**Low-profile driverless pallet robot: product brief**

**Who and why**
- A rental firm hires robots to warehouses by the month. Its customers keep pallets on the bare floor, without stands or racks.
- The robot is a low AMR that lifts a pallet from the floor and takes it away alone. Every hirer uses it hard.

**Load**
- 1,000 kg, evenly spread, centre of gravity up to 900 mm above the pallet's foot
- Pallets 1,200 mm long and 1,000 wide, entered from the 1,000 end
- Three runners along the length: 145 mm wide in the middle, 100 at the sides, nothing across the floor between them
- Underside of the top boards 100 to 120 mm above the floor

**Size**
- At most 1,450 x 1,200 mm, 200 high, 350 kg empty
- Turns on the spot with its pallet inside a 2,000 mm circle
- The carried pallet overhangs the robot by at most 150 mm at either end

**Work**
- 1.4 m/s laden; climbs and stands braked on 3% ramps
- Fetches a pallet in 35 s, from standing before it to ready to drive
- 20 pallets an hour, driving a third of the time, six hours between charges
- 300,000 pallets in its life

**Surroundings**
- Dry, dusty halls, 5 to 40 °C, concrete with ridges and dips of up to 4 mm
- People walk all round it: ISO 3691-4, with a stop button within reach from every side

**Service**
- Drive wheels and batteries are changed at the hirer's site with a jack and hand tools

**Making**
- 400 a year
- The maker builds industrial vehicles. It has machining, sheet-metal, welding, painting and assembly shops, and regular suppliers of castings, forgings, mouldings, pressings, extrusions, gears, rubber, circuit boards and vehicle electrics.

## Design

## A pallet too heavy to hold out

A pallet truck with fixed forks needs about 1,150 mm of fork and 400 of body. That is 1,550 long, over the limit of 1,450. So the pallet must end up on top of the robot.

Cantilevered forks could fetch it, but the pallet's centre then hangs 770 mm behind the rear castors. That is 770 kg m against the robot's own 300 kg at about 490 mm, or 147 kg m, so the robot tips. The forks must therefore stand on the floor.

Two forks run out on their own rollers and raise the pallet. The body drives in under it at the speed at which the forks retract, and the pallet comes down on the deck. From above the body is an E: a closed head, two side boxes and a spine, with a fork in each slot. The body is 1,284 x 1,074 over its rubber rim, and 170.5 high over the rating plate. The forks are 166 wide in slots of 194.

## How far the forks must run

The robot stops 15 short of the pallet. The overhang behind the rim is then 1,215 less the reach, so 150 of overhang asks for at least 1,065. I take 1,100, which leaves 115.

A 1,200 rail on each spine wall gives this in one stage. A telescopic stage would centre the pallet better, but needs a second rail in a narrow spine. I accept a pallet that stands 157 behind the axle.

One 200 W servo with a 20:1 reducer turns a cross shaft, and a 06B chain pulls each carriage, so the forks stay in step. Rated pull is 0.64 N m x 20 x 0.9 / 22.9 mm = 500 N. The hardest work is lifting both forks on their parking ramps: 95 kg x 9.81 x 25/64 = 364 N, plus friction.

Each carriage tows its fork by an upright pin in a spherical bearing. The fork can follow the floor, and no pallet load reaches the rail. In the last part of retraction, a shut fork's cam followers climb the ramps and lift it 25 clear of the floor. After a fetch it is drawn up on them as it shuts.

## 240 mm of lift from a 90 mm fork

The boards lie at 100, so the closed fork is 90 high. It rises to 330. With boards at 120 the runners hang at 210, which is 40 over the deck.

An upright screw with 240 of travel can't fold into 90. A single scissor would leave about 300 of fork top hanging over each end. Two scissors, 450 apart, carry it over 757 when closed and 577 at the top.

The arms are 310 long and open from 8 to 66 degrees. A screw pulls both scissors with the load times the cotangent of the arm's angle. For 500 kg that is:
- 28 kN where the fork meets a board at 100
- 2.2 kN at the top
- 35 kN if the load came on fully closed

With arms of 400 the first of these would be 37 kN.

A 400 W servo, a 32:1 reducer and a 32 x 10 ball screw give 21.6 kN rated and 54 peak. The motor is over its rating for less than a second. A 51405 thrust bearing, 90 kN static, takes the pull in a housing hung on two pins in the fork's cheeks, so no cross weld carries it. The full stroke is 180 mm at 15.6 mm/s, or 11.6 s.

Arms are 42CrMo4, faced to 10. Pins are hardened and run in composite bushes. Cheeks and top rails are wear steel, since rollers run in their slots.

## Wheels that keep their grip

Two 150 wheels on the middle axle turn the robot on the spot. On a rigid frame a ridge could lift a drive wheel. So each shares a rocker with a front castor, pinned 180 ahead of the wheel and 280 behind the castor. The wheel then keeps about 60% of the rocker's load.

The stiff frame also stands on two rear castors. A 4 mm ridge under one of them can lift the rocker's pin on that side by as much, and a wheel held down by the pin alone would lose its grip, and its brake with it. So a spring of 53 N/mm, pressed in by 12, pushes each rocker up 183 ahead of its pin. Its 636 N move 636 x 183/460 = 253 N from the castor to the wheel. With the pin lifted 4, the wheel is still pressed down with 53 x (12 - 4.1) x 183/180, or about 430 N. A 3% ramp asks 192 N of each wheel, a grip of 0.45; what this wheel can't hold falls to the other, which then carries more.

Each wheel has a 750 W servo and a 15:1 reducer: 33 N m rated, or 440 N, at 1.57 m/s. Rolling at 2% takes 255 N and a 3% ramp 383 N, together 638 N against 880. The brakes hold 75 N m a wheel, and the ramp asks for 14.

Laden braking is limited to 1.2 m/s². The payload alone would tip forwards about the rocker pins at 9.81 x 337/932 = 3.5 m/s², and backwards over the rear castors at 9.81 x 286/1,070 = 2.6.

## A spine held at one end

If the middle runner carries half the pallet, 4.4 kN lies on the spine behind the head. The head holds the spine by a tube and a solid bar, 186 apart. With the pallet's overhang, that load's middle is 771 behind the tube, so the bar takes 4.4 x 771/186 = 18.2 kN. Half of that at 263 mm, on 12,000 mm³, gives 200 MPa.

S355 stands that, but not as daily fatigue. So a castor on a sprung arm supports the spine's end. Its spring presses with 536 N x 160/96 = 0.9 kN, and gives 0.19 kN a mm at the castor. I estimate that the laden spine sinks 2.5 there, so the castor carries 1.4 kN, or about 140 kg. A 4 mm ridge makes that 2.1 kN, or 215 kg of its 300. A spring twice as stiff would carry 200 kg, but reach 3.4 kN on the ridge, which is too much for the castor. Tail first, the castor's wheel swivels to 81 from the arm's pin. The arm then meets its stop after 5.8 of the 6.5 it needs, at 2.6 kN and rising, so its length or travel must change.

The bar is left with (4.4 x 771 - 1.4 x 1,051)/186 = 10.3 kN, or 113 MPa at each pallet. Only over a dip does the head take everything.

## Making 400 chassis

A 20 mm base plate of this E shape weighs about 148 kg, some 50 more than I estimate for a whole welded frame, and with walls on it breaks the 350 kg limit. The chassis is a box of 4 to 8 mm S355 plates, laser cut, drilled in the flat and welded in a jig. At 400 a year, dies or castings for so many large shapes aren't worth making.

Seats that must line up across two plates are reamed after welding, or held by a mandrel. Decks are 3 mm steel and skirts 2 mm, bent where they need it and painted. The corners curve two ways and hold lights and stop buttons, so they are moulded in PC-ABS in aluminium tools.

## Seeing people from 170 mm high

Four safety scanners hang in the corners and look out at z 72, under the corner covers and through slots in skirts and walls. They stand too far in to look flat along the body's sides, so two would leave blind corners. Stop buttons, edges and scanners have two channels to a safety controller. Unless both forks are in and shut, it allows 0.3 m/s at most.

## Energy and cables

Two 25.6 V, 40 Ah modules in series give 2.05 kWh. I reckon 150 W for driving, 100 for electronics and 40 for lifting: 1.74 kWh in six hours.

Three cables reach each fork through a drag chain of radius 48, eight diameters of the thickest. Looms to the side boxes cross the head between tube and bar.

## Assembly and repair on hire

The chassis is welded and coated. Then come rockers, set down on their springs, reach drive, rails and electronics. Forks are built on a bench, rolled into their slots from behind and pinned from above. Corners, skirts and decks close the body.

To change a wheel, jack the side up by at least 130 and take off the skirt. Six screws lie open in an arch of the wall; the wheel comes 33 outward and drops through the floor plate. Each 10 kg battery lifts out once its side deck and skirt are off.

## Check against the brief

- **Payload 1,000 kg:** to be tested. If the middle floor rollers took everything, each would carry 274 kg of its 300.
- **Pallet fit:** met. The forks span 137 to 303 from the middle, between runners at 72.5 and 400, and are 90 high under boards at 100.
- **Size:** met, 1,284 x 1,074 x 170.5 of 1,450 x 1,200 x 200.
- **Mass:** met by estimate, 300 kg of 350.
- **Turning circle:** met, 1,814 of 2,000 at the pallet's corner.
- **Overhang:** met, 115 of 150 at the rear and none in front.
- **Speed and ramps:** met on rated torque, 1.57 m/s for the 1.4 asked and 638 N of 880. Grip is to be tested, since braking tail first unloads the drive wheels.
- **Fetching:** two reach strokes of 3.7 s and two lift strokes of 11.6 s make 30.6 s of the 35. Speeding up and slowing down are to be tested, and driving in must stay under the 0.3 m/s limit.
- **Ridges and dips of 4 mm:** to be tested. A fork's sole runs only 6 above the floor. On a ridge the spine's castor sees about 215 kg of its 300, but at least 262 tail first, and a drive wheel whose rocker is lifted by a ridge under the rear castor keeps about 430 N. If the frame didn't twist, that rear castor would take (337 x 1,000 + 180 x 300)/667 - 140 = 446 kg of its 400; its true share must be worked out.
- **Six hours at 20 pallets an hour, dust and 40 °C:** to be tested. The 1.74 kWh is 85% of new batteries, so they must be changed before they wear below that.
- **300,000 pallets:** to be tested. Nut and thrust bearing are estimated at over 700,000. The cross bar's welds see 113 MPa each time and 200 over each dip; their fatigue life under both must be calculated before release.
- **ISO 3691-4:** to be tested. Corner posts throw thin shadows, and a strip estimated at under 70 deep beyond the rim is unseen. The safety edge must be shown to guard it, and a guard found for the moving forks and pallet, which the scanners leave out.
- **Stop buttons:** met with the forks in: two in front and one on each side, 287 from the pallet's rear end, which is reached round the corner from behind. Missed from there with the forks out, when that end is 1,387 away; a stop within reach must be added.
- **Service on site:** met with a jack and hex keys: six screws free a wheel and four a battery, once the covers are off.

One weak spot remains in guiding. The play of 0.4 at the guide rollers lets a fork's tip wander 6 mm at full reach. The runners leave at least 64.

design.py (build123d, millimetres) builds the pieces and their assembly, and ends with product, the parts list, where each made piece names the folder of its shop programs. Its other words: bodies: what moves as one, the first standing still; joins: how the copies of a body hold; joints: a tree, each at 0 in the pose drawn; stops: copies that meet at the end of a range; loops: pins that close a linkage; couples: gears, screws, belts and cables; followers: pushed along until they touch; rolls: how it runs on the floor; springs: their two ends; cables: drawn only; order: each copy with the way it comes from, and how far; show: about six seconds of the product at work; along: threaded on before the wire is fixed; carries: the load of its use; yearly: how many are made in a year; spec: the ratings, loads, sizes and flows of such a product; drives: what moves each axis; tools: tool points with their payload. Part 1 of 5:

FILE: design.py
"""Low-profile pallet robot: an E-shaped body on two drive wheels, with two forks that run out and lift 1000 kg."""
import math
from functools import cache

from build123d import *


# ---- Body. The head is at -x, the forks run out toward +x, and the left side is -y.
LENGTH, WIDTH, HEIGHT, CORNER_R = 1260, 1050, 170, 80
END, SIDE = LENGTH / 2, WIDTH / 2
ARC_X, ARC_Y = END - CORNER_R, SIDE - CORNER_R
BEVEL, BEVEL_Z, SEAM = 22, 160, 1
DECK_T, SKIRT_T, RATING_T, SKIRT_X, SKIRT_Z, LIP_Z = 3, 2, 0.5, 395, 53, 138
SKIRT_TOP = (BEVEL - SEAM / 2, HEIGHT - 0.2)
SKIRT_LEAN = math.degrees(math.atan2(SKIRT_TOP[0], SKIRT_TOP[1] - BEVEL_Z))
EDGE_BREAK = 0.25  # the chamfer on cut edges of sheet that lie open to the hand
FORK_Y, SLOT_W, SLOT_X = 220, 194, -330
SPINE_Y, SLOT_Y = FORK_Y - SLOT_W / 2, FORK_Y + SLOT_W / 2
EDGE_OUT, RIM_TOP = 12, 52
LIGHT_Z, LIGHT_H, LIGHT_X, LIGHT_Y = 150, 12, 425, 362
SCAN_Z, SCAN_SLOT, SCAN_WAY = 72, 10, 14  # the plane of the four laser scanners; the height of its slots in skirts and walls
FRONT_SCAN_Y, SIDE_SCAN_X, WALL_SCAN_X = (135, 290), (304, 388), 588  # where these slots run
STOP_Z, STOP_X, STOP_Y, STOP_SUNK, STOP_HOLE = 112, 470, 388, 24, 22.3  # 22 mm panel hole of IEC 60947-5-1
SCREEN, RATING_PLATE, PALLET_SENSOR_X = (-478, -205), (-570, -235), -115
FRONT_CAMERA, SPEAKER, LAMP, BUTTONS = (-115, 136), (185, 114), (-34, 145), [(-255, 125), (-285, 125)]  # y and z
GRILLE, GRILLE_D = (7, 7, 11, 6), 4  # the speaker's holes: pitches and counts
REAR_CAMERA, CHARGER, SOCKET, RELEASE = (0, 140), (0, 100), (-85, 146), (85, 146)
SIDES = (-1, 1)

# ---- Welded frame
FLOOR_Z, PLATE_T, WALL_T, SHELF_T = 20, 4, 6, 8
FLOOR, FRAME_TOP = FLOOR_Z + PLATE_T, HEIGHT - DECK_T
END_OUT = END - SKIRT_T
END_IN = END_OUT - WALL_T
CORE_IN = 48
CORE_OUT = CORE_IN + WALL_T
BOX_IN, BOX_OUT = SLOT_Y + PLATE_T, SIDE - BEVEL - PLATE_T
BOX_Y = (BOX_IN + BOX_OUT) / 2
# The spine is tied to the head by a tube in front and a solid bar behind, and a sprung castor near its end takes a part of its load.
TUBE_W, TUBE_H, TUBE_WALL, TUBE_X, BAR_HOLE_L = 80, 30, 4, (-558, -372), 12
EYE_D, EYE_HOLE_L, BAR_EYE_Y, SHELF_EYE_Y = 10, 22, 240, 345  # tapped holes for four lifting eyes of ISO 3266, under the decks
RIBS, RIB_FLANGE, RIB_SCREW, RIB_PITCH = (-336, 82, 388), 34, 23, 110
WALL_X, CORNER_RIB_X, TIE_X, TIE_PITCH = 392, 545, (PALLET_SENSOR_X, 595), 50
CROSSING_X, CROSSING_Z, RIB_HOLE_Z, DROP_X, GROMMET_X, GROMMET_Y = sum(TUBE_X) / 2, 149, 128, 211, -502, (140, 252, 285)  # cable ways
CROSSING_WAY, CORNER_WAY, DROP_WAY, GUARD_WAY, PLUG_WAY, ROCKER_WAY = (98, 18, 6), (64, 40, 12), (36, 16, 6), (30, 13, 5), (76, 44, 10), (56, 38, 14)  # width, height, radius
RIB_WAY, GROMMET_WAY, SERVICE_WAY, TRIM_T, TRIM_LIP = (36, 36, 18), (25, 25, 12.5), (20, 20, 10), 1.5, 2
SCANNER_X, SCANNER_Y, SCANNER_SIZE, SCANNER_PITCH = ARC_X + 16, ARC_Y + 16, (80, 95, 67), 48  # it hangs head down, diagonally: width, height, and its plane from its base
SCANNER_Z, SCANNER_POST, SCANNER_SHELF = SCAN_Z + SCANNER_SIZE[2], 10, 86  # without its spacers it passes over the rim
SCANNER_SHELF_Z, RIB_END_Y, RADIO, RADIO_PITCH = SCANNER_Z + SCANNER_POST, SCANNER_Y - SCANNER_SHELF / 2, (350, 53), 44
COVER_T, DRAFT, RECESS, POST_H, POST_IN = 3, 0.02, 8, 55, 46
COVER_R, RECESS_RIM, CUP_D, LEGEND_D, LEDGE_Z = COVER_T / 2, 18, 48, 45, FRAME_TOP - 0.4  # the deck's edge lies over the round at the root of the ledge
CORNER_FEET = [(SKIRT_X + 31, SIDE - POST_IN), (END - POST_IN, BOX_IN + 16)]
LIGHT_BOARD_Z, LIGHT_BOARD_LEG, LIGHT_BOARD_IN, LIGHT_BOARD_OUT = 162, 80, 47, 68
LIGHT_BOARD_HOLES, LIGHT_PLUG_R, INSERT_D = [(-5, 52), (52, -5)], 55, 4
HEAD_SCREWS = [(x, y) for x in TUBE_X for y in (-280, -90, 90, 280)]
SIDE_SCREWS = [(x + RIB_SCREW, BOX_Y + s * RIB_PITCH / 2) for x in RIBS for s in SIDES]
SPINE_SCREWS = [(x, s * TIE_PITCH / 2) for x in TIE_X for s in SIDES]
SKIRT_SCREWS = [(x, z) for x in (-300, 300) for z in (70, 125)]
FRONT_SCREWS = [(y, z) for y in (-303, 303) for z in (90, 145)] + [(0, 105)]
CAMERA_PITCH, CHARGER_PITCH, SOCKET_PITCH, SPEAKER_PITCH, SCREEN_PITCH = 78, 74, 42, (96, 54), (56, 120)

# ---- Running gear
WHEEL_D, WHEEL_W, TRACK = 150, 55, 910
AXLE_Z = WHEEL_D / 2
PIVOT_X, PIVOT_Z, PIVOT_D, HUB_D, HUB_BORE, HUB_L = -180, 138, 25, 42, 28, 174
ROCKER_T, ROCKER_SWING, ROCKER_BUFFERS = 12, 3, (-300, 70)
REDUCER_PILOT, REDUCER_PCD, WHEEL_PCD, WHEEL_MOTOR_X = 80, 100, 48, -60
WHEEL_FACE = 46  # from the rocker's inner face: the wheel is free of the flange after 32.5, and has room for 36
CASTOR_X, CASTOR_H, CASTOR_D, CASTOR_TRAIL, CASTOR_PITCH = (-460, 465), 90, 65, 22, (72, 56)
SPINE_CASTOR_X, SPINE_CASTOR_H, SPINE_CASTOR_D, SPINE_CASTOR_TRAIL, SPINE_CASTOR_PITCH = 493, 74, 50, 15, (56, 44)
CASTOR = (CASTOR_H, CASTOR_D, CASTOR_TRAIL, CASTOR_PITCH, 8, 62, 36)  # the last three: screw, width over the wheels, radius of the race
SPINE_CASTOR = (SPINE_CASTOR_H, SPINE_CASTOR_D, SPINE_CASTOR_TRAIL, SPINE_CASTOR_PITCH, 6, 46, 30)
SWING_X, SWING_HUB, SWING_PIN_D, SWING_BUSH, SWING_T, SWING_W, TONGUE_W = 397, 20, 12, (14, 10), 10, 60, 26  # the spine castor's arm; its bushes: outside, length
SWING_Z, SWING_TOP, SWING_HOLE_D = SPINE_CASTOR_H + SWING_T / 2, SPINE_CASTOR_H + SWING_T, 12.2
SPRING_X, SPRING_D, SPRING_BORE, SPRING_FITTED, SPRING_TRAVEL, ROD_NECK, ROD_HEAD_T = 557, 32, 16, 43, 12, 10, 4  # die spring 32 x 51 of ISO 10243
SPINE_SHELF_X, SPRING_SEAT_Z = (409, 574), SPINE_CASTOR_H - SHELF_T
WHEEL_ARCH, WHEEL_WAY = WHEEL_D + 6, (WHEEL_D + 4, TRACK / 2 - WHEEL_W / 2 - 6, SIDE - SKIRT_T - PLATE_T - 0.5)  # the floor plate's window: length, from y, to y
REDUCER_WAY = (100, BOX_IN, BOX_Y + 25)  # the window under reducer and rocker arm: the buffer is pressed in first, and then the arm lands on its edge
KEEPER_Z, KEEPER_PITCH = PIVOT_Z - 19.6, 36
ROCKER_BUFFER_H = 30
ROCKER_SPRING_X, ROCKER_SPRING_FITTED, ROCKER_SEAT = -363, 52, (36, 4, 14, 6)  # die spring 32 x 64 of ISO 10243; its seats: outside, thickness, diameter and height of the nose
ROCKER_SEAT_Z = FLOOR + 2 * ROCKER_SEAT[1] + ROCKER_SPRING_FITTED

# ---- Reach
REACH, HOME_X, CARRIAGE_L = 1100, -550, 94  # docked 15 from a 1200 pallet, one stroke sets it on the deck 157 behind the axle
RAIL_L, RAIL_Z, RAIL_PITCH, RAIL_H, BLOCK_L, BLOCK_PITCH = 1200, 110, 60, 30, 92, (50, 32)  # size 20 profile rail, long block
RAIL_HOLES = [RAIL_PITCH * (i - 9.5) for i in range(20)]
CARRIAGE_Y, CARRIAGE_T, CARRIAGE_Z = CORE_OUT + RAIL_H, 10, (77, 134)  # it passes 3 over the sprocket's hub
TOW_ARM_W, ARM_UNDER, ARM_TOP, TOW_EYE, CRANK_Y = 28, 102, 118, 36, 127
CHAIN_PITCH, CHAIN_LINKS, TEETH, CHAIN_Y, CHAIN_Z = 9.525, 260, 15, 67, 57  # 06B-1 of ISO 606
CHAIN_R = CHAIN_PITCH / 2 / math.sin(math.pi / TEETH)
SHAFT_X = (CHAIN_LINKS - TEETH) * CHAIN_PITCH / 4
BEARING_GRIP = 0.01  # M7 seats and k6 journals
SHAFT_D, JOURNAL_D, SHAFT_END_D, SHAFT_L, FLANGE_SPIGOT, FLANGE_PCD, TENSION_Y = 18, 15, 14, 178, (40, 11), 52, 43
SHAFT_BEARING, FLANGE_T, FLANGE_LIP = (JOURNAL_D, 35, 14), 3, (29, 2)  # 2202: bore, outside, width
BEARING_ROOM = 0.5  # behind each outer ring: it takes up what the welded spine's width strays
REACH_CUBE, REACH_PITCH, TORQUE_T, TORQUE_EYE, TORQUE_BUSH_D = 62, 44, 8, (-470, 39), 16
LINK_Z, LINK_PITCH = 83.5, 16
GUARD_T, GUARD_L, GUARD_POST, GUARD_TOP, HOOD_TOP = 1.5, 1240, 20, 78.5, 86.8  # the slot between them, for the chain's anchor, is too narrow for a finger
GUARD_Y, GUARD_SCREWS = CORE_OUT + GUARD_T + GUARD_POST, [(260 * i, CHAIN_Z) for i in range(-2, 3)]
DRAG_Y, DRAG_W, DRAG_H, DRAG_R, DRAG_BEND_X, DRAG_END_X = 110, 27, 15, 48, -565, 30  # it bends its cables to 8 diameters
BUFFER_Y, REACH_BUFFER_H, REACH_SWITCH_X, REACH_SWITCH_Z = 84, 25, 540, 126
PARK, RAMP_L, RAMP_FLAT, DIP = 25, 64, (18, 8), 11  # a fork may stand DIP lower than the body
FRONT_RAMP, REAR_RAMP, FORK_WAY = (77, 12), (89, 8), 156  # inner face from the fork's middle, and thickness: each cam follower has a lane of its own
FRONT_FOLLOWER, REAR_FOLLOWER = (19, 11, 8, 20, 10), (22, 12, 10, 23, 12)  # KR 19 and KR 22: outside, width, stud, its length and its thread's
FOLLOWER_X, FOLLOWER_Z, FOLLOWER_OUT, PARK_SWITCH_Y, PARK_SWITCH_L = (-288, 538), 74, 8, 89, 60
FOLLOWER_WASHER = (8.4, 15, 3)  # bore, outside, thickness: the KR 19's plain shank is longer than the top rail is thick
GUIDE_X, GUIDE_PLAY, GUIDE_ROLLER, GUIDE_BLOCK = 604, 0.4, (15, 35, 19), (583, 622, 28, 8)  # NATR 15: bore, outside, width; its block: from x, to x, width, thickness
GUIDE_Z = FLOOR + GUIDE_BLOCK[3]
GUIDE_TOP = GUIDE_Z + GUIDE_ROLLER[2]

# ---- Fork, standing on the floor, y from its middle
FORK_W, FORK_H, LIFT, TOP_T, TOP_R = 166, 90, 240, 4, 5
TOP_X0, FLANGE_X, FLANGE_Z, NOSE_X, NOSE_L, NOSE_ANGLE = -326, (-243, 522), 66, 585, 42, 35
TAIL_X, TIP_X, SOLE_W, SOLE_Z, SOLE_TOP, CHEEK_T, CHEEK_TOP = -612, 618, 140, 6, 11, 8, 50
TAIL_L, TAIL_TOP, TAIL_T = 19, 41, 4  # parked, the tail lies under the scanners' plane
CHEEK_IN = 66
CHEEK_OUT = CHEEK_IN + CHEEK_T
GUIDE_Y = CHEEK_OUT + GUIDE_PLAY + GUIDE_ROLLER[1] / 2
ARM_L, ARM_EYE, ARM_BELLY, ARM_T, INNER_Y, OUTER_Y = 310, 30, 52, 10, 48, 58.5
OUTER_IN, OUTER_OUT, INNER_IN, INNER_OUT = OUTER_Y - ARM_T / 2, OUTER_Y + ARM_T / 2, INNER_Y - ARM_T / 2, INNER_Y + ARM_T / 2
FOOT_X, FOOT_Z, HEAD_Z = (-260, 190), 27, 70
LUG_L, LUG_T, LUG_EYE, TAB_L, TAB_H, TAB_PLAY = 60, 8, 32, 10, 3, 0.8
SHUT, OPEN = math.asin((HEAD_Z - FOOT_Z) / ARM_L), math.asin((HEAD_Z - FOOT_Z + LIFT) / ARM_L)
SPAN = ARM_L * math.cos(SHUT)
STROKE, OVERRUN = SPAN - ARM_L * math.cos(OPEN), 1.5
PIN_D, SEAT_D, CENTRE_D, CENTRE_SEAT_D, PLAY, GRIP, LEAD_IN = 16, 18, 30, 34, 0.04, 0.03, 0.5
SUNK_HEAD, SUNK_HOLE, PIN_HEAD_T = 2, 2.4, 2  # over the seat's diameter: countersunk heads leave the fork's sides and the outer arms smooth
TRACK_D, TRACK_PLAY, TRACK_FLANGE, FLANGE_PLAY, END_PLAY = 22, 0.4, 1.5, 0.6, 0.5
CLIP_D, CLIP_T = 12, 1.3  # DIN 6799
CIRCLIP_D, CIRCLIP_T = 28.6, 1.5  # DIN 471
ROLLER_X, ROLLER_D, ROLLER_W, ROLLER_BORE = (-402, 120, 580), 60, 30, 15
SCREW_Z, SCREW_LEAD, SLIDER_W = 46, 10, 85
HOUSING_X, HOUSING_L, HOUSING_W, HOUSING_H, HOUSING_HEAD, HOUSING_BORE, HOUSING_WEB = -348, 139, 72, 68, (38, 131), 61, 38
SHOULDER_X, THRUST_SEAT = HOUSING_X + HOUSING_L, 30  # the thrust bearing stands so far behind the screw's shoulder
SCREW_BEARING, THRUST_BEARING = (25, 52, 20.6), (25, 60, 24)  # 3205 and 51405: bore, outside, width
BULKHEAD_W, BULKHEAD_T, BULKHEAD_SPIGOT = 96, 12, (64, 3)
COUPLING_D, COUPLING_L, COUPLING_HUB, SHAFT_SEAT_L, LIFT_KEY_L = 55, 78, (38, 20), 30, 25  # size 24 jaw coupling
HOUSING_HOLES, HOUSING_HOLE_L, NUT_HOLE_L = [(y, z) for y in (-40, 40) for z in (-22, 22)], 12, 17
TRUNNION_X, TRUNNION_D, TRUNNION_SEAT_L, TRUNNION_LOCK_Y, HORN_TOP = -328, 20, 26, 47, 66
NUT_PCD, NUT_ANGLES, NUT_D, NUT_L, NUT_FLANGE_T, NUT_BACK = 65, (0, 45, 135, 180, 225, 315), 50, 90, 12, 30  # 32 x 10 ball nut of DIN 69051
NUT_X = FOOT_X[0] + SPAN - NUT_BACK
GEARBOX_PCD, GEARBOX_L, GEARBOX_PILOT, GEARBOX_SHAFT, GEARBOX_COLLAR = 52, 95, 40, 16, 5
CROSSHEAD_H, CROSSHEAD_END, PIN_SEAT_L, TIE_SIZE, TIE_WALL = 64, 16, 18, 60, 4
TOW_X, TOW_Y, TOW_D, TOW_L, TOW_Z0, TOW_Z1 = -576, 49, 15, 60, 20, 50
TOW_SEAT_D, TOW_HEAD_D, TOW_CLEAR_D, TOW_SCREW_PITCH, TOW_SCREW_Z = 20, 23, 23, 42, 30
TOW_BEARING, TOW_SEAT_L = (TOW_D, 26, 9, 12, 22), 12  # GE 15 of ISO 12240: bore, outside, widths of outer and inner ring, ball
BALL_Z, GROOVE_W = TOW_Z1 - TOW_SEAT_L + TOW_BEARING[2] / 2, 6.5
LIFT_SWITCH_X, TIP_SENSOR_Z = (-192, 530), 32
CONDUIT_X, CONDUIT_Y, CONDUIT_Z, CONDUIT_D, CONDUIT_GAP = (-165, 518), 24, 10, 6, 22

# ---- Motors: frame, length, pilot, bolt circle, screw, shaft and its length
WHEEL_MOTOR, LIFT_MOTOR, REACH_MOTOR = (80, 175, 70, 90, 6, 19, 35), (60, 135, 50, 70, 5, 14, 30), (60, 115, 50, 70, 5, 14, 30)
WHEEL_RATIO, LIFT_RATIO, REACH_RATIO, REACH_NECK = 15, 32, 20, 68

# ---- Electrics: x, y, length, width and height of each unit
TRAY_T, TRAY_W, FRONT_TRAY, REAR_TRAY = 5, 84, (-392, -44), (44, 385)
TRAY_TOP = FLOOR + TRAY_T
DRIVE_SIZE = (140, 32, 68)
REACH_DRIVE, CONVERTER = (-124, -24, *DRIVE_SIZE), (-124, 24, 130, 32, 62)
CONTACTOR, FUSE, BUS = (-295, -19, 50, 42, 46), (-295, 23, 50, 36, 24), (-232, 0, 36, 56, 30)  # they lie open when the spine cover is off
CHOPPER = (-362, 0, 38, 76, 40)
LIFT_DRIVES = [(126, s * 24, *DRIVE_SIZE) for s in SIDES]
COMPUTER, SAFETY = (300, -21, 146, 40, 68), (300, 24, 120, 32, 68)
WHEEL_DRIVE_X, WHEEL_DRIVE_Y = -215, 460
CHARGE_RELAY = (578, 118, 36, 28, 24)  # x and z on the spine's wall
BOARD_X, BOARD_SIZE, BOARD_PITCH, BOARD_UP, BOARD_T = 484, (150, 80), (140, 70), 25, 1.6
BOARD_Z = SPINE_CASTOR_H + BOARD_UP  # the board stands on the spine's shelf, over the castor's arm
IO_PLUGS = {name: (x, s * 30) for s, names in zip(SIDES, (("CAN", "right lights", "speaker", "pallet"), ("24 V", "left lights", "buttons", "lamp")))
            for name, x in zip(names, (-50, -17, 17, 50))}
TRAY_SCREWS = [(BUS[0], -35), (BUS[0], 35), (PALLET_SENSOR_X, 0), (126, 0), (379, -36), (379, 36)]
BATTERY_X, BATTERY_Y, BATTERY_SIZE, BATTERY_PITCH, BATTERY_PLUG = 253, 405, (236, 160, 130), (249, 110), (180, 100)
CODE_CAMERA_PITCH, FOOT_T, FOOT_L = 72, 4, 10

X, Y, Z = Vector(1, 0, 0), Vector(0, 1, 0), Vector(0, 0, 1)
LOW, HIGH = (Align.CENTER, Align.CENTER, Align.MIN), (Align.CENTER, Align.CENTER, Align.MAX)
CUT = Mode.SUBTRACT


# ================================================================ Features
def at(x=0, y=0, z=0, way=Z, across=None):
    """A place whose z axis points along way."""
    return Plane((x, y, z), x_dir=across or (Y if abs(way.X) > 0.9 else X), z_dir=way).location


def grid(a, b, x=0, y=0):
    return [(x + i * a / 2, y + j * b / 2) for i in SIDES for j in SIDES]


def ring(d, angles=(45, 135, 225, 315)):
    return [(d / 2 * math.cos(math.radians(a)), d / 2 * math.sin(math.radians(a))) for a in angles]


def block(x0, x1, y0, y1, z0, z1, mode=Mode.ADD):
    with Locations(((x0 + x1) / 2, (y0 + y1) / 2, (z0 + z1) / 2)):
        Box(abs(x1 - x0), abs(y1 - y0), abs(z1 - z0), mode=mode)


def boss(places, d, height):
    with Locations(*places):
        Cylinder(d / 2, height, align=LOW)


def bore(places, d, depth):
    with Locations(*places):
        Cylinder(d / 2, depth, align=HIGH, mode=CUT)


def circles(points, d):
    with Locations(*points):
        Circle(d / 2, mode=CUT)


def windows(points, w, h, r):
    with Locations(*points):
        RectangleRounded(w, h, r, mode=CUT)


def countersink(places, depth, d=4):
    """For screws of ISO 10642, and for the pins' heads."""
    hole, head = {4: (4.5, 9), 6: (6.6, 13.5)}.get(d, (d, d + SUNK_HOLE))
    with Locations(*places):
        CounterSinkHole(hole / 2, head / 2, depth, 90)


def lead_in(places, d):
    """The chamfer at the mouth of a seat."""
    add([p * turned((0, 0), (d / 2 + LEAD_IN, 0), (d / 2, -LEAD_IN), (0, -LEAD_IN)) for p in places], mode=CUT)


def slot_between(a, b, z, height):
    with Locations(((a + b) / 2, z)):
        SlotOverall(abs(b - a), height, mode=CUT)


def outline(points, r=0):
    """A polygon, its corners rounded to r."""
    with BuildSketch() as shape:
        Polygon(*points, align=None)
        if r:
            fillet(shape.vertices(), r)
    return shape.sketch


def folded(points, t, r):
    """The section of a bent sheet whose outside runs clockwise through the points."""
    with BuildSketch() as shape:
        with BuildLine():
            FilletPolyline(*points, radius=r + t)
            offset(amount=t, side=Side.RIGHT)
        make_face()
    return shape.sketch


def turned(*points):
    """A solid of revolution about z, from its half section (radius, z)."""
    with BuildPart() as piece:
        with BuildSketch(Plane.XZ):
            Polygon(*points, align=None)
        revolve(axis=Axis.Z)
    return piece.part


def round_corner(section, x_from, y_from):
    """A section (inward from the body's outline, z) run along the side, round the corner at +x +y and along the end."""
    face = outline([(CORNER_R - u, z) for u, z in section])
    with BuildPart() as piece:
        extrude(Plane((ARC_X, ARC_Y, 0), x_dir=Y, z_dir=X) * face, amount=ARC_X - x_from, dir=-X)
        revolve(Plane((ARC_X, ARC_Y, 0), x_dir=X, z_dir=-Y) * face, Axis((ARC_X, ARC_Y, 0), Z), 90)
        extrude(Plane((ARC_X, ARC_Y, 0), x_dir=X, z_dir=-Y) * face, amount=ARC_Y - y_from, dir=-Y)
    return piece.part


def groove_points(r, floor, z, width):
    """A groove in a half section that runs toward +z."""
    return [(r, z), (floor, z), (floor, z + width), (r, z + width)]


def band(u0, u1, z0, z1):
    return [(u0, z0), (u1, z0), (u1, z1), (u0, z1)]


def mirrored(part, about=Plane.XZ):
    with BuildPart() as piece:
        add(part)
        mirror(about=about, mode=Mode.REPLACE)
    return piece.part


def notches(part):
    """The edges at which two faces meet in a sharp inside corner."""
    normals = {}
    for face in part.faces():
        for edge in face.edges():
            normals.setdefault(edge, []).append(face.normal_at(edge @ 0.5))
    return [edge for edge, (a, b) in normals.items() if a.get_angle(b) > 20 and part.is_inside(edge @ 0.5 + 0.1 * (a - b))]


def feet(unit):
    """Where the two screws of an electrical unit stand."""
    x, y, length = unit[:3]
    return [(x + s * (length + FOOT_L) / 2, y) for s in SIDES]


WHEEL_DRIVES = [(WHEEL_DRIVE_X, s * WHEEL_DRIVE_Y, *DRIVE_SIZE) for s in SIDES]
FRONT_UNITS, REAR_UNITS = [CHOPPER, CONTACTOR, FUSE, BUS, REACH_DRIVE, CONVERTER], [*LIFT_DRIVES, COMPUTER, SAFETY]
SCANNER_HOLES, RADIO_HOLES = ring(SCANNER_PITCH * math.sqrt(2), (0, 90, 180, 270)), [(s * RADIO_PITCH / 2, -s * RADIO_PITCH / 2) for s in SIDES]
RADIO_SCREWS = [(RADIO[0] - u, RADIO[1] + v) for u, v in RADIO_HOLES]
CORNER_SCREWS = [(sx * x, sy * y) for sx in SIDES for sy in SIDES for x, y in CORNER_FEET]
BATTERY_SCREWS = [p for s in SIDES for p in grid(*BATTERY_PITCH, BATTERY_X, s * BATTERY_Y)]
REACH_SCREWS, SPINE_CASTOR_SCREWS = grid(REACH_PITCH, REACH_PITCH), grid(*SPINE_CASTOR_PITCH, SPINE_CASTOR_X)
DRAG_SCREWS = [(DRAG_END_X + 12, s * DRAG_Y + v) for s in SIDES for v in (-8, 8)]
FLOOR_THREADS = CORNER_SCREWS + BATTERY_SCREWS + TRAY_SCREWS + DRAG_SCREWS + [p for unit in WHEEL_DRIVES for p in feet(unit)]
CODE_CAMERA_SCREWS = [(0, s * CODE_CAMERA_PITCH / 2) for s in SIDES]
GUIDES = [(GUIDE_X, s * FORK_Y + t * GUIDE_Y) for s in SIDES for t in SIDES]
CROSSING_AT, CORNER_AT, DROP_AT, SERVICE_AT = (CROSSING_X, CROSSING_Z + 3), (STOP_Y - 16, 126), (DROP_X, CHAIN_Z), (578, SOCKET[1])
EDGE_LEAD = (22, 38)
PLUG_AT, ROCKER_AT = (BATTERY_PLUG[0] - 12, BATTERY_PLUG[1]), (-270, 108)
FLANGE_SCREWS = ring(FLANGE_PCD, (0, 120, 240))
REDUCER_SCREWS, WHEEL_SCREWS = ring(REDUCER_PCD, range(30, 360, 60)), ring(WHEEL_PCD, range(0, 360, 60))


# ================================================================ Welded frame
@cache
def make_floor_plate():
    with BuildPart() as piece:
        with BuildSketch(Plane.XY.offset(FLOOR_Z)):
            RectangleRounded(2 * END_OUT, WIDTH - 2 * SKIRT_T, CORNER_R - SKIRT_T)
            windows([(TAIL_X - 5 + LENGTH / 2, s * FORK_Y) for s in SIDES], LENGTH, FORK_WAY, 6)
            circles([(x, s * BOX_Y) for x in CASTOR_X for s in SIDES], 140)
            for length, y0, y1 in (WHEEL_WAY, REDUCER_WAY):
                windows([(0, s * (y0 + y1) / 2) for s in SIDES], length, y1 - y0, 6)
            windows([(SPINE_CASTOR_X + 20, 0)], 140, 2 * (CORE_IN - 1), 40)
            circles([(0, 0)], 52)  # the floor camera looks through here
            circles(CODE_CAMERA_SCREWS, 4.5)
            circles([(x, s * BOX_Y) for x in ROCKER_BUFFERS for s in SIDES], 6.6)
            circles(FLOOR_THREADS, 4)
        extrude(amount=PLATE_T)
        countersink([at(x, y, FLOOR_Z, -Z) for x, y in GUIDES], PLATE_T, SEAT_D)
    return piece.part


def guide_way(origin, top):
    """The notch that a guide roller and its block stand in."""
    x0, x1 = GUIDE_BLOCK[:2]
    windows([((x0 + x1) / 2 - origin, FLOOR)], x1 - x0 + 1, 2 * (top - FLOOR), 1)


@cache
def make_slot_wall():
    ease = END - BEVEL - SEAM
    with BuildPart() as piece:
        with BuildSketch(Plane.XZ):
            Polygon((-END_IN, FLOOR), (END_OUT, FLOOR), (END_OUT, BEVEL_Z), (ease, FRAME_TOP), (-ease, FRAME_TOP), (-END_IN, BEVEL_Z), align=None)
            windows([CROSSING_AT], *CROSSING_WAY)
            for s in SIDES:  # the scanners look along the body's ends
                slot_between(s * WALL_SCAN_X, s * (END + SCAN_WAY), SCAN_Z, SCAN_WAY)
            guide_way(0, GUIDE_TOP + 3)
            circles([(PIVOT_X, PIVOT_Z)], PIVOT_D)
            circles([(FOLLOWER_X[0], PARK + FOLLOWER_Z)], 18)  # M18 x 1 for the park switch
        extrude(amount=PLATE_T / 2, both=True)
    return piece.part


@cache
def make_outer_wall():
    """With the skirt off, the wheel's screws lie open in its arch. The wheel is drawn off its reducer into the arch, and drops out below."""
    with BuildPart() as piece:
        with BuildSketch(Plane.XZ):
            with Locations((0, (FLOOR + FRAME_TOP) / 2)):
                Rectangle(2 * WALL_X, FRAME_TOP - FLOOR)
            SlotCenterToCenter(2 * AXLE_Z, WHEEL_ARCH, rotation=90, mode=CUT)
            circles(pair((0, FRAME_TOP - 14), WHEEL_ARCH - 30), 5)  # for the ties that hold the looms over the arch
            windows([PLUG_AT], *PLUG_WAY)
            circles([(PIVOT_X, PIVOT_Z)], PIVOT_D)
            circles([(PIVOT_X + s * KEEPER_PITCH / 2, KEEPER_Z) for s in SIDES], 4)
            circles(SKIRT_SCREWS, 4)
        extrude(amount=PLATE_T / 2, both=True)
    return piece.part


@cache
def make_spine_wall():
    with BuildPart() as piece:
        with BuildSketch(Plane.XZ):
            Polygon((-END_IN, FLOOR), (END_IN, FLOOR), (END_IN, FRAME_TOP), (BEVEL + SEAM - END, FRAME_TOP), (-END_IN, BEVEL_Z), align=None)
            with Locations((CROSSING_X, FRAME_TOP)):  # cross tube and cross bar, and the cables between them
                Rectangle(TUBE_X[1] - TUBE_X[0] + TUBE_W + 0.4, 2 * TUBE_H, mode=CUT)
            windows([DROP_AT], *DROP_WAY)  # cables of the drag chain
            circles(GUARD_SCREWS + feet(CHARGE_RELAY), 4)
            circles([SERVICE_AT], SERVICE_WAY[0])
            circles([(-SHAFT_X, CHAIN_Z)], FLANGE_SPIGOT[0])
            circles([TORQUE_EYE], TORQUE_BUSH_D)
            circles([(SWING_X, SWING_Z)], SWING_HOLE_D)
            circles([(u - SHAFT_X, CHAIN_Z + v) for u, v in FLANGE_SCREWS], 5)
            with Locations((SHAFT_X + 2, CHAIN_Z)):
                SlotCenterToCenter(16, PIN_D + 0.2, mode=CUT)
            circles([(x, RAIL_Z) for x in RAIL_HOLES], 5)
            circles([(s * REACH_SWITCH_X, REACH_SWITCH_Z) for s in SIDES], 8)
        extrude(amount=WALL_T / 2, both=True)
    return piece.part


def pair(centre, pitch):
    return [(centre[0] + s * pitch / 2, centre[1]) for s in SIDES]


REAR_SCREWS = pair(REAR_CAMERA, CAMERA_PITCH) + pair(CHARGER, CHARGER_PITCH) + pair(SOCKET, SOCKET_PITCH)
TOW_WAYS, TOW_WAY_D = [(TOW_X - TUBE_X[0], s * (FORK_Y - TOW_Y)) for s in SIDES], TOW_HEAD_D + 2


@cache
def make_front_wall():
    with BuildPart() as piece:
        with BuildSketch(Plane.YZ):
            with Locations((0, (FLOOR + BEVEL_Z - 2) / 2)):
                Rectangle(2 * BOX_IN, BEVEL_Z - 2 - FLOOR)
            windows([FRONT_CAMERA], 63, 17, 4)
            for s in SIDES:
                slot_between(s * (FRONT_SCAN_Y[0] - 5), s * (FRONT_SCAN_Y[1] + 5), SCAN_Z, SCAN_WAY)
            windows([SPEAKER], 84, 50, 10)
            circles(grid(*SPEAKER_PITCH, *SPEAKER), 4.5)
            circles([LAMP, *BUTTONS], 16)
            circles(FRONT_SCREWS, 4)
            circles(pair((0, RAIL_Z), 2 * BUFFER_Y), 6)
        extrude(amount=WALL_T)
        countersink([at(0, y, z, -X) for y, z in pair(FRONT_CAMERA, CAMERA_PITCH)], WALL_T)
    return piece.part


@cache
def make_rear_plate():
    with BuildPart() as piece:
        with BuildSketch(Plane.YZ) as face:
            with Locations((0, (FLOOR + FRAME_TOP) / 2)):
                Rectangle(2 * (SPINE_Y - DECK_T) - 1, FRAME_TOP - FLOOR)
            fillet(face.vertices().group_by(Axis.Y)[-1], 6)
            windows([REAR_CAMERA], 63, 17, 4)
            windows([CHARGER], 57, 25, 4)
            windows([SOCKET], 29, 21, 4)
            circles([RELEASE], 16)
            circles([EDGE_LEAD], 7)
            circles(pair((0, RAIL_Z), 2 * BUFFER_Y), 6)
        extrude(amount=WALL_T)
        countersink([at(WALL_T, y, z, X) for y, z in REAR_SCREWS], WALL_T)
        countersink([at(WALL_T, y, z, X) for y, z in pair((0, CHAIN_Z), 2 * TENSION_Y)], WALL_T, 6)
    return piece.part


@cache
def make_cross_tube():
    with BuildPart() as piece:
        with BuildSketch(Plane.XZ):
            RectangleRounded(TUBE_W, TUBE_H, 2 * TUBE_WALL)
            RectangleRounded(TUBE_W - 2 * TUBE_WALL, TUBE_H - 2 * TUBE_WALL, TUBE_WALL, mode=CUT)
        extrude(amount=SLOT_Y, both=True)
        bore([at(0, y, TUBE_H / 2) for x, y in HEAD_SCREWS if x == TUBE_X[0]], 4, TUBE_WALL)
        bore([at(x, y, TUBE_H / 2) for x, y in TOW_WAYS], TOW_WAY_D, TUBE_H)  # the towing pins are drawn from above
    return piece.part


@cache
def make_cross_bar():
    with BuildPart() as piece:
        Box(TUBE_W, 2 * SLOT_Y, TUBE_H)
        bore([at(0, y, TUBE_H / 2) for x, y in HEAD_SCREWS if x == TUBE_X[1]], 4, BAR_HOLE_L)
        bore([at(0, s * BAR_EYE_Y, TUBE_H / 2) for s in SIDES], EYE_D, EYE_HOLE_L)
    return piece.part


@cache
def make_cable_shelf():
    """It closes the head between tube and bar, and carries the looms over a fork's tail."""
    x0, x1 = TUBE_X[0] + TUBE_W / 2 - 1, TUBE_X[1] - TUBE_W / 2
    with BuildPart() as piece:
        with BuildSketch():
            with Locations(((x0 + x1) / 2, (CORE_IN + SLOT_Y) / 2)):
                Rectangle(x1 - x0, SLOT_Y - CORE_IN)
            circles([(GROMMET_X, y) for y in GROMMET_Y], GROMMET_WAY[0])
            circles(grid(40, 110, CROSSING_X + 10, 150), 6)  # for cable ties
        extrude(amount=PLATE_T / 2, both=True)
    return piece.part


def box_rib(slit):
    with BuildPart() as piece:
        extrude(Plane.XZ * folded([(0, FLOOR), (0, FRAME_TOP), (RIB_FLANGE, FRAME_TOP)], PLATE_T, TOP_R), amount=(BOX_OUT - BOX_IN) / 2, both=True)
        if slit:
            with BuildSketch(Plane.YZ):
                with Locations((0, HEIGHT)):  # the rocker swings in this gap
                    RectangleRounded(2 * ROCKER_T, 2 * (HEIGHT - 45), 6)
                with Locations(*pair((0, RIB_HOLE_Z), RIB_PITCH)):
                    Circle(RIB_WAY[2])
            extrude(amount=RIB_FLANGE, mode=CUT)
        bore([at(RIB_SCREW, s * RIB_PITCH / 2, FRAME_TOP) for s in SIDES], 4, PLATE_T)
    return piece.part


@cache
def make_box_rib():
    return box_rib(True)


@cache
def make_closed_rib():
    """Two of them keep each side box from twisting."""
    return box_rib(False)


@cache
def make_corner_rib():
    """Its nose carries the deck's corner, and is stiffened by the scanner's shelf."""
    nose, under = SIDE - BEVEL - 19, SCANNER_SHELF_Z + WALL_T
    with BuildPart() as piece:
        with BuildSketch(Plane.YZ):
            Polygon((BOX_IN, FLOOR), (RIB_END_Y, FLOOR), (RIB_END_Y, under), (nose, under), (nose, FRAME_TOP), (BOX_IN, FRAME_TOP), align=None)
            windows([CORNER_AT], *CORNER_WAY)
            circles(RADIO_SCREWS, 4.5)
        extrude(amount=WALL_T / 2, both=True)
    return piece.part


@cache
def make_scanner_shelf():
    """The corner lies toward +x +y; the notch there leaves the light board's plug free."""
    h, flat, notch = SCANNER_SHELF / 2, 5, 9
    with BuildPart() as piece:
        with BuildSketch():
            add(outline([(-h, -h), (flat, -h), (h, -flat), (h, notch), (notch, notch), (notch, h), (-flat, h), (-h, flat)], 4))
            circles(SCANNER_HOLES, 5.5)
        extrude(amount=WALL_T)
    return piece.part


@cache
def make_castor_shelf():
    x0, x1, y0, y1, clip = WALL_X - CASTOR_X[1], CORNER_RIB_X - WALL_T / 2 - CASTOR_X[1], BOX_IN - BOX_Y, 42, 34  # the scanner hangs at the clipped corner
    with BuildPart() as piece:
        with BuildSketch():
            Polygon((x0, y0), (x1, y0), (x1, y1 - clip), (x1 - clip, y1), (x0, y1), align=None)
            circles(grid(*CASTOR_PITCH), 9)
            circles([(0, SHELF_EYE_Y - BOX_Y)], EYE_D)
        extrude(amount=SHELF_T)
    return piece.part


@cache
def make_spine_shelf():
    """The castor's arm rests on it, the spring bears on it from below, and the I/O board stands on it."""
    with BuildPart() as piece:
        with BuildSketch():
            with Locations((sum(SPINE_SHELF_X) / 2, 0)):
                Rectangle(SPINE_SHELF_X[1] - SPINE_SHELF_X[0], 2 * CORE_IN)
            windows([(SPINE_CASTOR_X, 0)], SPINE_CASTOR_PITCH[0] + 21, SPINE_CASTOR_PITCH[1] + 21, 8)
            circles([(SPRING_X, 0)], ROD_NECK + 3)
            circles(grid(*BOARD_PITCH, BOARD_X), 3)
        extrude(amount=SHELF_T)
    return piece.part


@cache
def make_spine_tie():
    with BuildPart() as piece:
        with BuildSketch():
            Rectangle(40, 2 * CORE_IN)
            circles([(0, s * TIE_PITCH / 2) for s in SIDES], 4)
            circles([(0, 0)], 18)  # M18 x 1 for the pallet sensor
        extrude(amount=WALL_T)
    return piece.part


RIM_H, RIM_HOLE_Y = RIM_TOP - FLOOR, 365


@cache
def make_rim_bar():
    with BuildPart() as piece:
        add(round_corner(band(SKIRT_T, SKIRT_T + PLATE_T, -RIM_H / 2, RIM_H / 2), 0, BOX_IN))
        mirror(about=Plane.YZ)
        bore([at(END_OUT, RIM_HOLE_Y, 0, X)], 7, PLATE_T)  # the safety edge's lead
    return piece.part


RAMP_SLOPE = PARK / RAMP_L


def ramp(follower, toe_x, heel_x):
    """The parked fork's cam follower stands on its flat, at x = 0. Its slope runs on below a follower that stands in a dip."""
    top = FOLLOWER_Z + PARK - follower[0] / 2
    front = RAMP_FLAT[1] - (follower[0] - FRONT_FOLLOWER[0]) / 2 * math.tan(math.atan(RAMP_SLOPE) / 2)  # both followers come down alike
    Polygon((heel_x, FLOOR), (toe_x, FLOOR), (toe_x, top - RAMP_SLOPE * (toe_x - front)), (front, top), (heel_x, top), align=None)


@cache
def make_front_ramp():
    with BuildPart() as piece:
        with BuildSketch(Plane.XZ):
            ramp(FRONT_FOLLOWER, RAMP_FLAT[1] + 1.5 * RAMP_L, -RAMP_FLAT[0])
        extrude(amount=FRONT_RAMP[1] / 2, both=True)
    return piece.part


@cache
def make_rear_ramp():
    """It runs out at the slot's mouth, where it bridges a guide roller and keeps it on its pin. The idler's axle goes in through its hole."""
    with BuildPart() as piece:
        with BuildSketch(Plane.XZ):
            ramp(REAR_FOLLOWER, END_OUT - FOLLOWER_X[1], -RAMP_FLAT[0])
            guide_way(FOLLOWER_X[1], GUIDE_TOP + 1)
            circles([(SHAFT_X - FOLLOWER_X[1], CHAIN_Z)], PIN_D + 2)
        extrude(amount=REAR_RAMP[1] / 2, both=True)
    return piece.part


@cache
def make_guide_block():
    """Welded on the floor plate, it deepens the seat of a guide roller's pin."""
    x0, x1, width, thickness = GUIDE_BLOCK
    with BuildPart() as piece:
        with BuildSketch():
            with Locations(((x0 + x1) / 2 - GUIDE_X, 0)):
                Rectangle(x1 - x0, width)
            circles([(0, 0)], SEAT_D)
        extrude(amount=thickness)
    return piece.part


# ================================================================ Decks, skirts and corners
def deck_outline():
    with BuildSketch() as shape:
        RectangleRounded(LENGTH - 2 * (BEVEL + SEAM), WIDTH - 2 * (BEVEL + SEAM) + 1, CORNER_R - BEVEL - SEAM)
    return shape.sketch


@cache
def make_head_deck():
    with BuildPart() as piece:
        with BuildSketch():
            add(deck_outline())
            with Locations((SLOT_X - SEAM / 2 + END, 0)):
                Rectangle(LENGTH, WIDTH, mode=CUT)
            windows([SCREEN], 66, 106, 3)
        extrude(amount=DECK_T)
        countersink([at(x, y, DECK_T) for x, y in HEAD_SCREWS + grid(*SCREEN_PITCH, *SCREEN)], DECK_T)
    return piece.part


@cache
def make_rating_plate():
    """It lies in a fork's lane, where no runner of a pallet comes down."""
    with BuildPart() as piece:
        with BuildSketch():
            RectangleRounded(60, 70, 3)
        extrude(amount=RATING_T)
    return piece.part


@cache
def make_right_deck():
    with BuildPart() as piece:
        with BuildSketch():
            add(deck_outline())
            with Locations((SLOT_X + END, SLOT_Y + SIDE)):
                Rectangle(LENGTH, WIDTH, mode=Mode.INTERSECT)
        extrude(amount=DECK_T)
        countersink([at(x, y, DECK_T) for x, y in SIDE_SCREWS], DECK_T)
    return piece.part


@cache
def make_left_deck():
    return mirrored(make_right_deck())


@cache
def make_spine_cover():
    with BuildPart() as piece:
        section = folded([(-SPINE_Y, LIP_Z), (-SPINE_Y, HEIGHT), (SPINE_Y, HEIGHT), (SPINE_Y, LIP_Z)], DECK_T, DECK_T + 1)
        extrude(Plane.YZ.offset(SLOT_X) * section, amount=END - SLOT_X, dir=X)
        bore([at(PALLET_SENSOR_X, 0, HEIGHT)], 20, DECK_T)
        countersink([at(x, y, HEIGHT) for x, y in SPINE_SCREWS], DECK_T)
    return piece.part


def skirt_section(*foot):
    """Its outer face lies at 0, and its bevel leans in toward +."""
    return folded([*foot, (0, SKIRT_Z), (0, BEVEL_Z), SKIRT_TOP], SKIRT_T, SKIRT_T)


@cache
def make_side_skirt():
    """Its lower edge is folded in, and bears on the outer wall when it is kicked."""
    with BuildPart() as piece:
        extrude(Plane.YZ * skirt_section((BEVEL - SEAM / 2, SKIRT_Z)), amount=SKIRT_X - SEAM, both=True)
        with BuildSketch(Plane.XZ):  # the scanners look along the side through these
            with Locations(*pair((0, SCAN_Z), sum(SIDE_SCAN_X))):
                SlotOverall(SIDE_SCAN_X[1] - SIDE_SCAN_X[0], SCAN_SLOT)
        extrude(amount=-SKIRT_T, mode=CUT)
        bore([at(x, 0, z, -Y) for x, z in SKIRT_SCREWS], 4.5, SKIRT_T)
    return piece.part


@cache
def make_front_skirt():
    with BuildPart() as piece:
        extrude(Plane.XZ * skirt_section(), amount=BOX_IN - SEAM / 2, both=True)
        with BuildSketch(Plane.YZ):
            with Locations(FRONT_CAMERA):
                RectangleRounded(64, 18, 4)
            with Locations((0, SCAN_Z)):
                SlotOverall(2 * FRONT_SCAN_Y[1], SCAN_SLOT)
            with Locations(LAMP, *BUTTONS):
                Circle(10)
            with Locations(*FRONT_SCREWS, *grid(*SPEAKER_PITCH, *SPEAKER)):
                Circle(2.25)
            with Locations(SPEAKER):
                with GridLocations(*GRILLE):
                    Circle(GRILLE_D / 2)
        extrude(amount=SKIRT_T, mode=CUT)
    return piece.part


STOP_PLACES = {"front": at(END, STOP_Y, STOP_Z, X), "rear": at(STOP_X, SIDE, STOP_Z, Y)}
CORNER_Y, POST_TOP = BOX_IN + SEAM / 2, FLOOR + POST_H
CORNER_FACE = [(0, POST_TOP - 38 * DRAFT), (0, BEVEL_Z), (BEVEL, HEIGHT)]


def drafted(u0, u1, z0, z1):
    """A band that narrows inward; the corners leave their mould along the diagonal."""
    return [(u0, z0), (u1, z0 + DRAFT * (u1 - u0)), (u1, z1 - DRAFT * (u1 - u0)), (u0, z1)]


def stop_cup(depth, width, rise, r):
    """Round at its floor, it flares toward the corner."""
    with BuildPart() as cup:
        for z, across, flare in ((-depth, width, 1), (rise - depth, width + 0.06 * rise, 1 + 1.06 * rise)):
            with BuildSketch(Plane.XY.offset(z)):
                with Locations((flare / 2, 0)):
                    SlotCenterToCenter(flare, across)
        loft(ruled=True)
        fillet(cup.edges().group_by(Axis.Z)[0], r)
    return cup.part


def corner_panel(section, rim, r, square_under=False):
    """The recess or its back, which ends rim short of the cover's ends. Its edges are round, but for those of its outer face."""
    with BuildPart() as panel:
        add(round_corner(section, SKIRT_X + rim, CORNER_Y + rim))
        square = panel.faces().filter_by(lambda f: f.normal_at().dot(X + Y) > 0.9 or square_under and f.normal_at().Z < -0.9).edges()
        seams = panel.edges().filter_by(lambda e: math.isclose(e.center().X, ARC_X) or math.isclose(e.center().Y, ARC_Y))
        fillet([e for e in panel.edges() if e not in square + seams], r)
    return panel.part


def corner_openings(stop):
    """The dark recess, the light window and the stop button's pocket. The window's steel ends at the wall's inner face, and shuts on the core there."""
    return [corner_panel([(-2, POST_TOP + 2), (RECESS, POST_TOP + 3), (RECESS, 126), (-2, 141)], RECESS_RIM, COVER_R),
            round_corner(drafted(-1, COVER_T, LIGHT_Z - LIGHT_H / 2 - 0.15, LIGHT_Z + LIGHT_H / 2 + 0.15), LIGHT_X - 0.2, LIGHT_Y - 0.2),
            STOP_PLACES[stop] * stop_cup(STOP_SUNK, CUP_D, STOP_SUNK + 1, COVER_R)]

@cache
def corner_wall():
    """Wall, bevel, the ledge for the deck and the light board, and the back of the recess."""
    t, bottom, under = COVER_T, CORNER_FACE[0][1], LIGHT_BOARD_Z + 10 * DRAFT
    with BuildPart() as wall:
        add(round_corner([*CORNER_FACE, (BEVEL, under), (12, LIGHT_BOARD_Z), (t, 158), (t, bottom + t * DRAFT)], SKIRT_X, CORNER_Y))
        add(round_corner(drafted(BEVEL, BEVEL + 14, under, LEDGE_Z), SKIRT_X + 35, CORNER_Y))
        add(corner_panel([(1, bottom + DRAFT), (RECESS + t, bottom + (RECESS + t) * DRAFT), (RECESS + t, 127), (1, 142)], RECESS_RIM - t, COVER_R + t, True))
    return wall.part


@cache
def corner_feet():
    """The wall on its two feet."""
    bottom = CORNER_FACE[0][1]
    with BuildPart() as piece:
        add(round_corner(drafted(0, POST_IN + 5, bottom, 2 * POST_TOP + COVER_T - bottom), SKIRT_X, CORNER_Y))
        with BuildSketch(Plane((ARC_X, ARC_Y, 0), x_dir=(1, 1, 0), z_dir=Z)):  # room for the scanner between the feet
            Polygon((-200, -89), (100, -84), (100, 84), (-200, 89), align=None)
        extrude(amount=HEIGHT, mode=CUT)
        add(corner_wall())
        fillet(notches(piece.part), COVER_R)
    return piece.part


@cache
def corner_body(stop):
    """The cover without its openings: wall, feet and the back of the stop button's cup."""
    t = COVER_T
    with BuildPart() as piece:
        add(corner_wall())
        add(STOP_PLACES[stop] * stop_cup(STOP_SUNK + t, CUP_D + 2 * t, STOP_SUNK + t - 1, COVER_R + t))
        fillet(notches(piece.part), COVER_R)
        add(corner_feet())
    return piece.part


def corner_cover(stop):
    """The corner at +x +y. Its inside corners are rounded with half its wall, and the scanner looks out under it."""
    with BuildPart() as piece:
        add(corner_body(stop))
        add(corner_openings(stop), mode=CUT)
        bore([STOP_PLACES[stop] * Pos(0, 0, -STOP_SUNK)], STOP_HOLE, COVER_T)
        bore([at(x, y, POST_TOP + COVER_T + 1) for x, y in CORNER_FEET], 4.5, COVER_T + 2)
        bore([at(ARC_X + u, ARC_Y + v, LEDGE_Z) for u, v in LIGHT_BOARD_HOLES], INSERT_D, LEDGE_Z - LIGHT_BOARD_Z)
    return piece.part


@cache
def make_front_left_corner():
    return corner_cover("front")


@cache
def make_front_right_corner():
    return mirrored(make_front_left_corner())


@cache
def make_rear_right_corner():
    return corner_cover("rear")


@cache
def make_rear_left_corner():
    return mirrored(make_rear_right_corner())


@cache
def make_light_lens():
    return round_corner(band(-1, 7, -LIGHT_H / 2, LIGHT_H / 2), LIGHT_X, LIGHT_Y)


@cache
def make_light_board():
    with BuildPart() as piece:
        with BuildSketch():
            for r, mode in ((LIGHT_BOARD_OUT, Mode.ADD), (LIGHT_BOARD_IN, CUT)):
                with Locations((-LIGHT_BOARD_LEG, -LIGHT_BOARD_LEG)):
                    RectangleRounded(2 * (LIGHT_BOARD_LEG + r), 2 * (LIGHT_BOARD_LEG + r), r, mode=mode)
            Rectangle(2 * LIGHT_BOARD_LEG, 2 * LIGHT_BOARD_LEG, mode=Mode.INTERSECT)
            circles(LIGHT_BOARD_HOLES, 3.2)
        extrude(amount=BOARD_T)
    return piece.part


@cache
def make_io_board():
    with BuildPart() as piece:
        with BuildSketch():
            Rectangle(*BOARD_SIZE)
            circles(grid(*BOARD_PITCH), 3.2)
        extrude(amount=BOARD_T)
    return piece.part


def tray(span, units):
    with BuildPart() as piece:
        with BuildSketch():
            with Locations((sum(span) / 2, 0)):
                RectangleRounded(span[1] - span[0], TRAY_W, 4)
            circles([p for p in TRAY_SCREWS if span[0] < p[0] < span[1]], 4.5)
            circles([p for unit in units for p in feet(unit)], 4)
        extrude(amount=TRAY_T)
    return piece.part


@cache
def make_power_tray():
    return tray(FRONT_TRAY, FRONT_UNITS)


@cache
def make_control_tray():
    return tray(REAR_TRAY, REAR_UNITS)


# ================================================================ Rocker
@cache
def make_rocker_arm():
    nose, shelf = CASTOR_X[0] - 24, CASTOR_H + SHELF_T
    with BuildPart() as piece:
        with BuildSketch(Plane.XZ):
            add(outline([(nose, shelf), (-395, shelf), (ROCKER_SPRING_X - 20, ROCKER_SEAT_Z), (ROCKER_SPRING_X + 20, ROCKER_SEAT_Z),
                         (-325, 61), (0, 61), (0, 67.5), (78, 67.5), (78, 90), (20, 128), (PIVOT_X + 25, 164), (PIVOT_X - 25, 164),
                         (nose, 112)]))
            with Locations((0, AXLE_Z)):
                Circle(60)
            circles([(0, AXLE_Z)], REDUCER_PILOT)
            circles([(u, AXLE_Z + v) for u, v in REDUCER_SCREWS], 9)
            circles([(PIVOT_X, PIVOT_Z)], HUB_D + 0.3)
            windows([ROCKER_AT], *ROCKER_WAY)  # the motor's cables
        extrude(amount=ROCKER_T / 2, both=True)
    return piece.part


@cache
def make_rocker_shelf():
    with BuildPart() as piece:
        with BuildSketch():
            RectangleRounded(100, 84, 8)
            circles(grid(*CASTOR_PITCH), 9)
        extrude(amount=SHELF_T)
    return piece.part


@cache
def make_spring_seat():
    """Welded to the floor plate round its rim; its nose keeps the rocker's spring in place."""
    d, t, nose, height = ROCKER_SEAT
    return turned((0, 0), (d / 2, 0), (d / 2, t), (nose / 2, t), (nose / 2, t + height - 1), (nose / 2 - 1, t + height), (0, t + height))


@cache
def make_rocker_seat():
    """The same seat, welded under the rocker arm."""
    return make_spring_seat()


@cache
def make_rocker_hub():
    r, a, b, h = HUB_D / 2, HUB_BORE / 2, 13, HUB_L / 2
    half = [(b, h - 22), (a, h - 22), (a, h - 0.5), (a + 0.5, h), (r - 1, h), (r, h - 1)]
    return turned(*half, *[(x, -z) for x, z in reversed(half)])


@cache
def make_rocker_pin():
    """z = 0 lies in the outer wall's outer face; the keeper enters the groove."""
    r, deep = (PIVOT_D - PLAY) / 2, SLOT_Y - BOX_OUT - PLATE_T
    return turned((0, deep), (r - 1, deep), (r, deep + 1), (r, -0.1), (9.5, -0.1), (9.5, PLATE_T + 0.1), (r, PLATE_T + 0.1), (r, 9), (r - 1, 10), (0, 10))


@cache
def make_keeper_plate():
    with BuildPart() as piece:
        with BuildSketch():
            RectangleRounded(KEEPER_PITCH + 20, 20, 3)
            circles(pair((0, 0), KEEPER_PITCH), 4.5)
        extrude(amount=PLATE_T)
    return piece.part


# ================================================================ Spine castor's arm
SWING_L, ROD_L, ROD_HOLE_L = 2 * CORE_IN - 2, SHELF_T + SPRING_FITTED, 19


@cache
def make_castor_arm():
    """The castor is screwed under it, and the spring's rod pulls its tongue down."""
    x0, x1, x2 = SWING_X + SWING_HUB / 2, SPINE_CASTOR_X + SPINE_CASTOR_PITCH[0] / 2 + 9, SPRING_X + TONGUE_W / 2
    half = [(x0, SWING_W / 2), (x1, SWING_W / 2), (x1 + (SWING_W - TONGUE_W) / 2, TONGUE_W / 2), (x2, TONGUE_W / 2)]
    with BuildPart() as piece:
        with BuildSketch() as plan:
            Polygon(*[(x, -y) for x, y in half], *reversed(half), align=None)
            fillet(plan.vertices().filter_by_position(Axis.X, x1, x2), 6)
            circles(SPINE_CASTOR_SCREWS, 6.6)
        extrude(amount=SWING_T)
        countersink([at(SPRING_X, 0, SWING_T)], SWING_T, 6)
    return piece.part


@cache
def make_castor_hub():
    with BuildPart() as piece:
        Box(SWING_HUB, SWING_L, SWING_HUB)
        bore([at(0, SWING_L / 2, 0, Y)], SWING_BUSH[0], SWING_L)
        lead_in([at(0, s * SWING_L / 2, 0, s * Y) for s in SIDES], SWING_BUSH[0])
    return piece.part


@cache
def make_castor_pin():
    """It lies in both walls of the spine, shut in by the chain hoods."""
    r, h = (SWING_PIN_D - PLAY) / 2, CORE_OUT - 0.2
    return turned((0, -h), (r - 0.5, -h), (r, 0.5 - h), (r, h - 0.5), (r - 0.5, h), (0, h))


def spring_rod_bar():
    r, neck, head, shoulder = SPRING_BORE / 2 - 0.5, ROD_NECK / 2, SPRING_D / 2, -SHELF_T - SPRING_TRAVEL
    return turned((0, -ROD_L - ROD_HEAD_T), (head - 0.5, -ROD_L - ROD_HEAD_T), (head, 0.5 - ROD_L - ROD_HEAD_T), (head, -ROD_L), (r, -ROD_L), (r, shoulder),
                  (neck, shoulder), (neck, 0), (0, 0))


@cache
def make_spring_rod():
    """It hangs under the arm at z = 0. The spring stands on its head, and its shoulder ends the travel on the shelf."""
    with BuildPart() as piece:
        add(spring_rod_bar())
        bore([at()], 6, ROD_HOLE_L)
    return piece.part


@cache
def make_castor_spring():
    return turned((SPRING_BORE / 2, 0), (SPRING_D / 2, 0), (SPRING_D / 2, SPRING_FITTED), (SPRING_BORE / 2, SPRING_FITTED))


# ================================================================ Reach
KEYS = [(0, 30, SHAFT_D), (-76, 18, SHAFT_END_D), (76, 18, SHAFT_END_D)]  # middle and length of each key of DIN 6885, and its shaft
SHOULDER_Y, DRAG_PITCH = CORE_OUT - FLANGE_SPIGOT[1], 14
DRAG_HOLES = pair((DRAG_Y, (ARM_UNDER + ARM_TOP) / 2), DRAG_PITCH)


def key_width(d):
    return 6 if d > 17 else 5


def key_floor(d):
    return d / 2 - key_width(d) / 2 - 0.5


def keyway(z, length, d):
    extrude(Plane.YZ.offset(key_floor(d)) * key_outline(z, length, d), amount=d / 2, mode=CUT)


def key_outline(z, length, d):
    with BuildSketch() as shape:
        with Locations((0, z)):
            SlotOverall(length, key_width(d), rotation=90)
    return shape.sketch
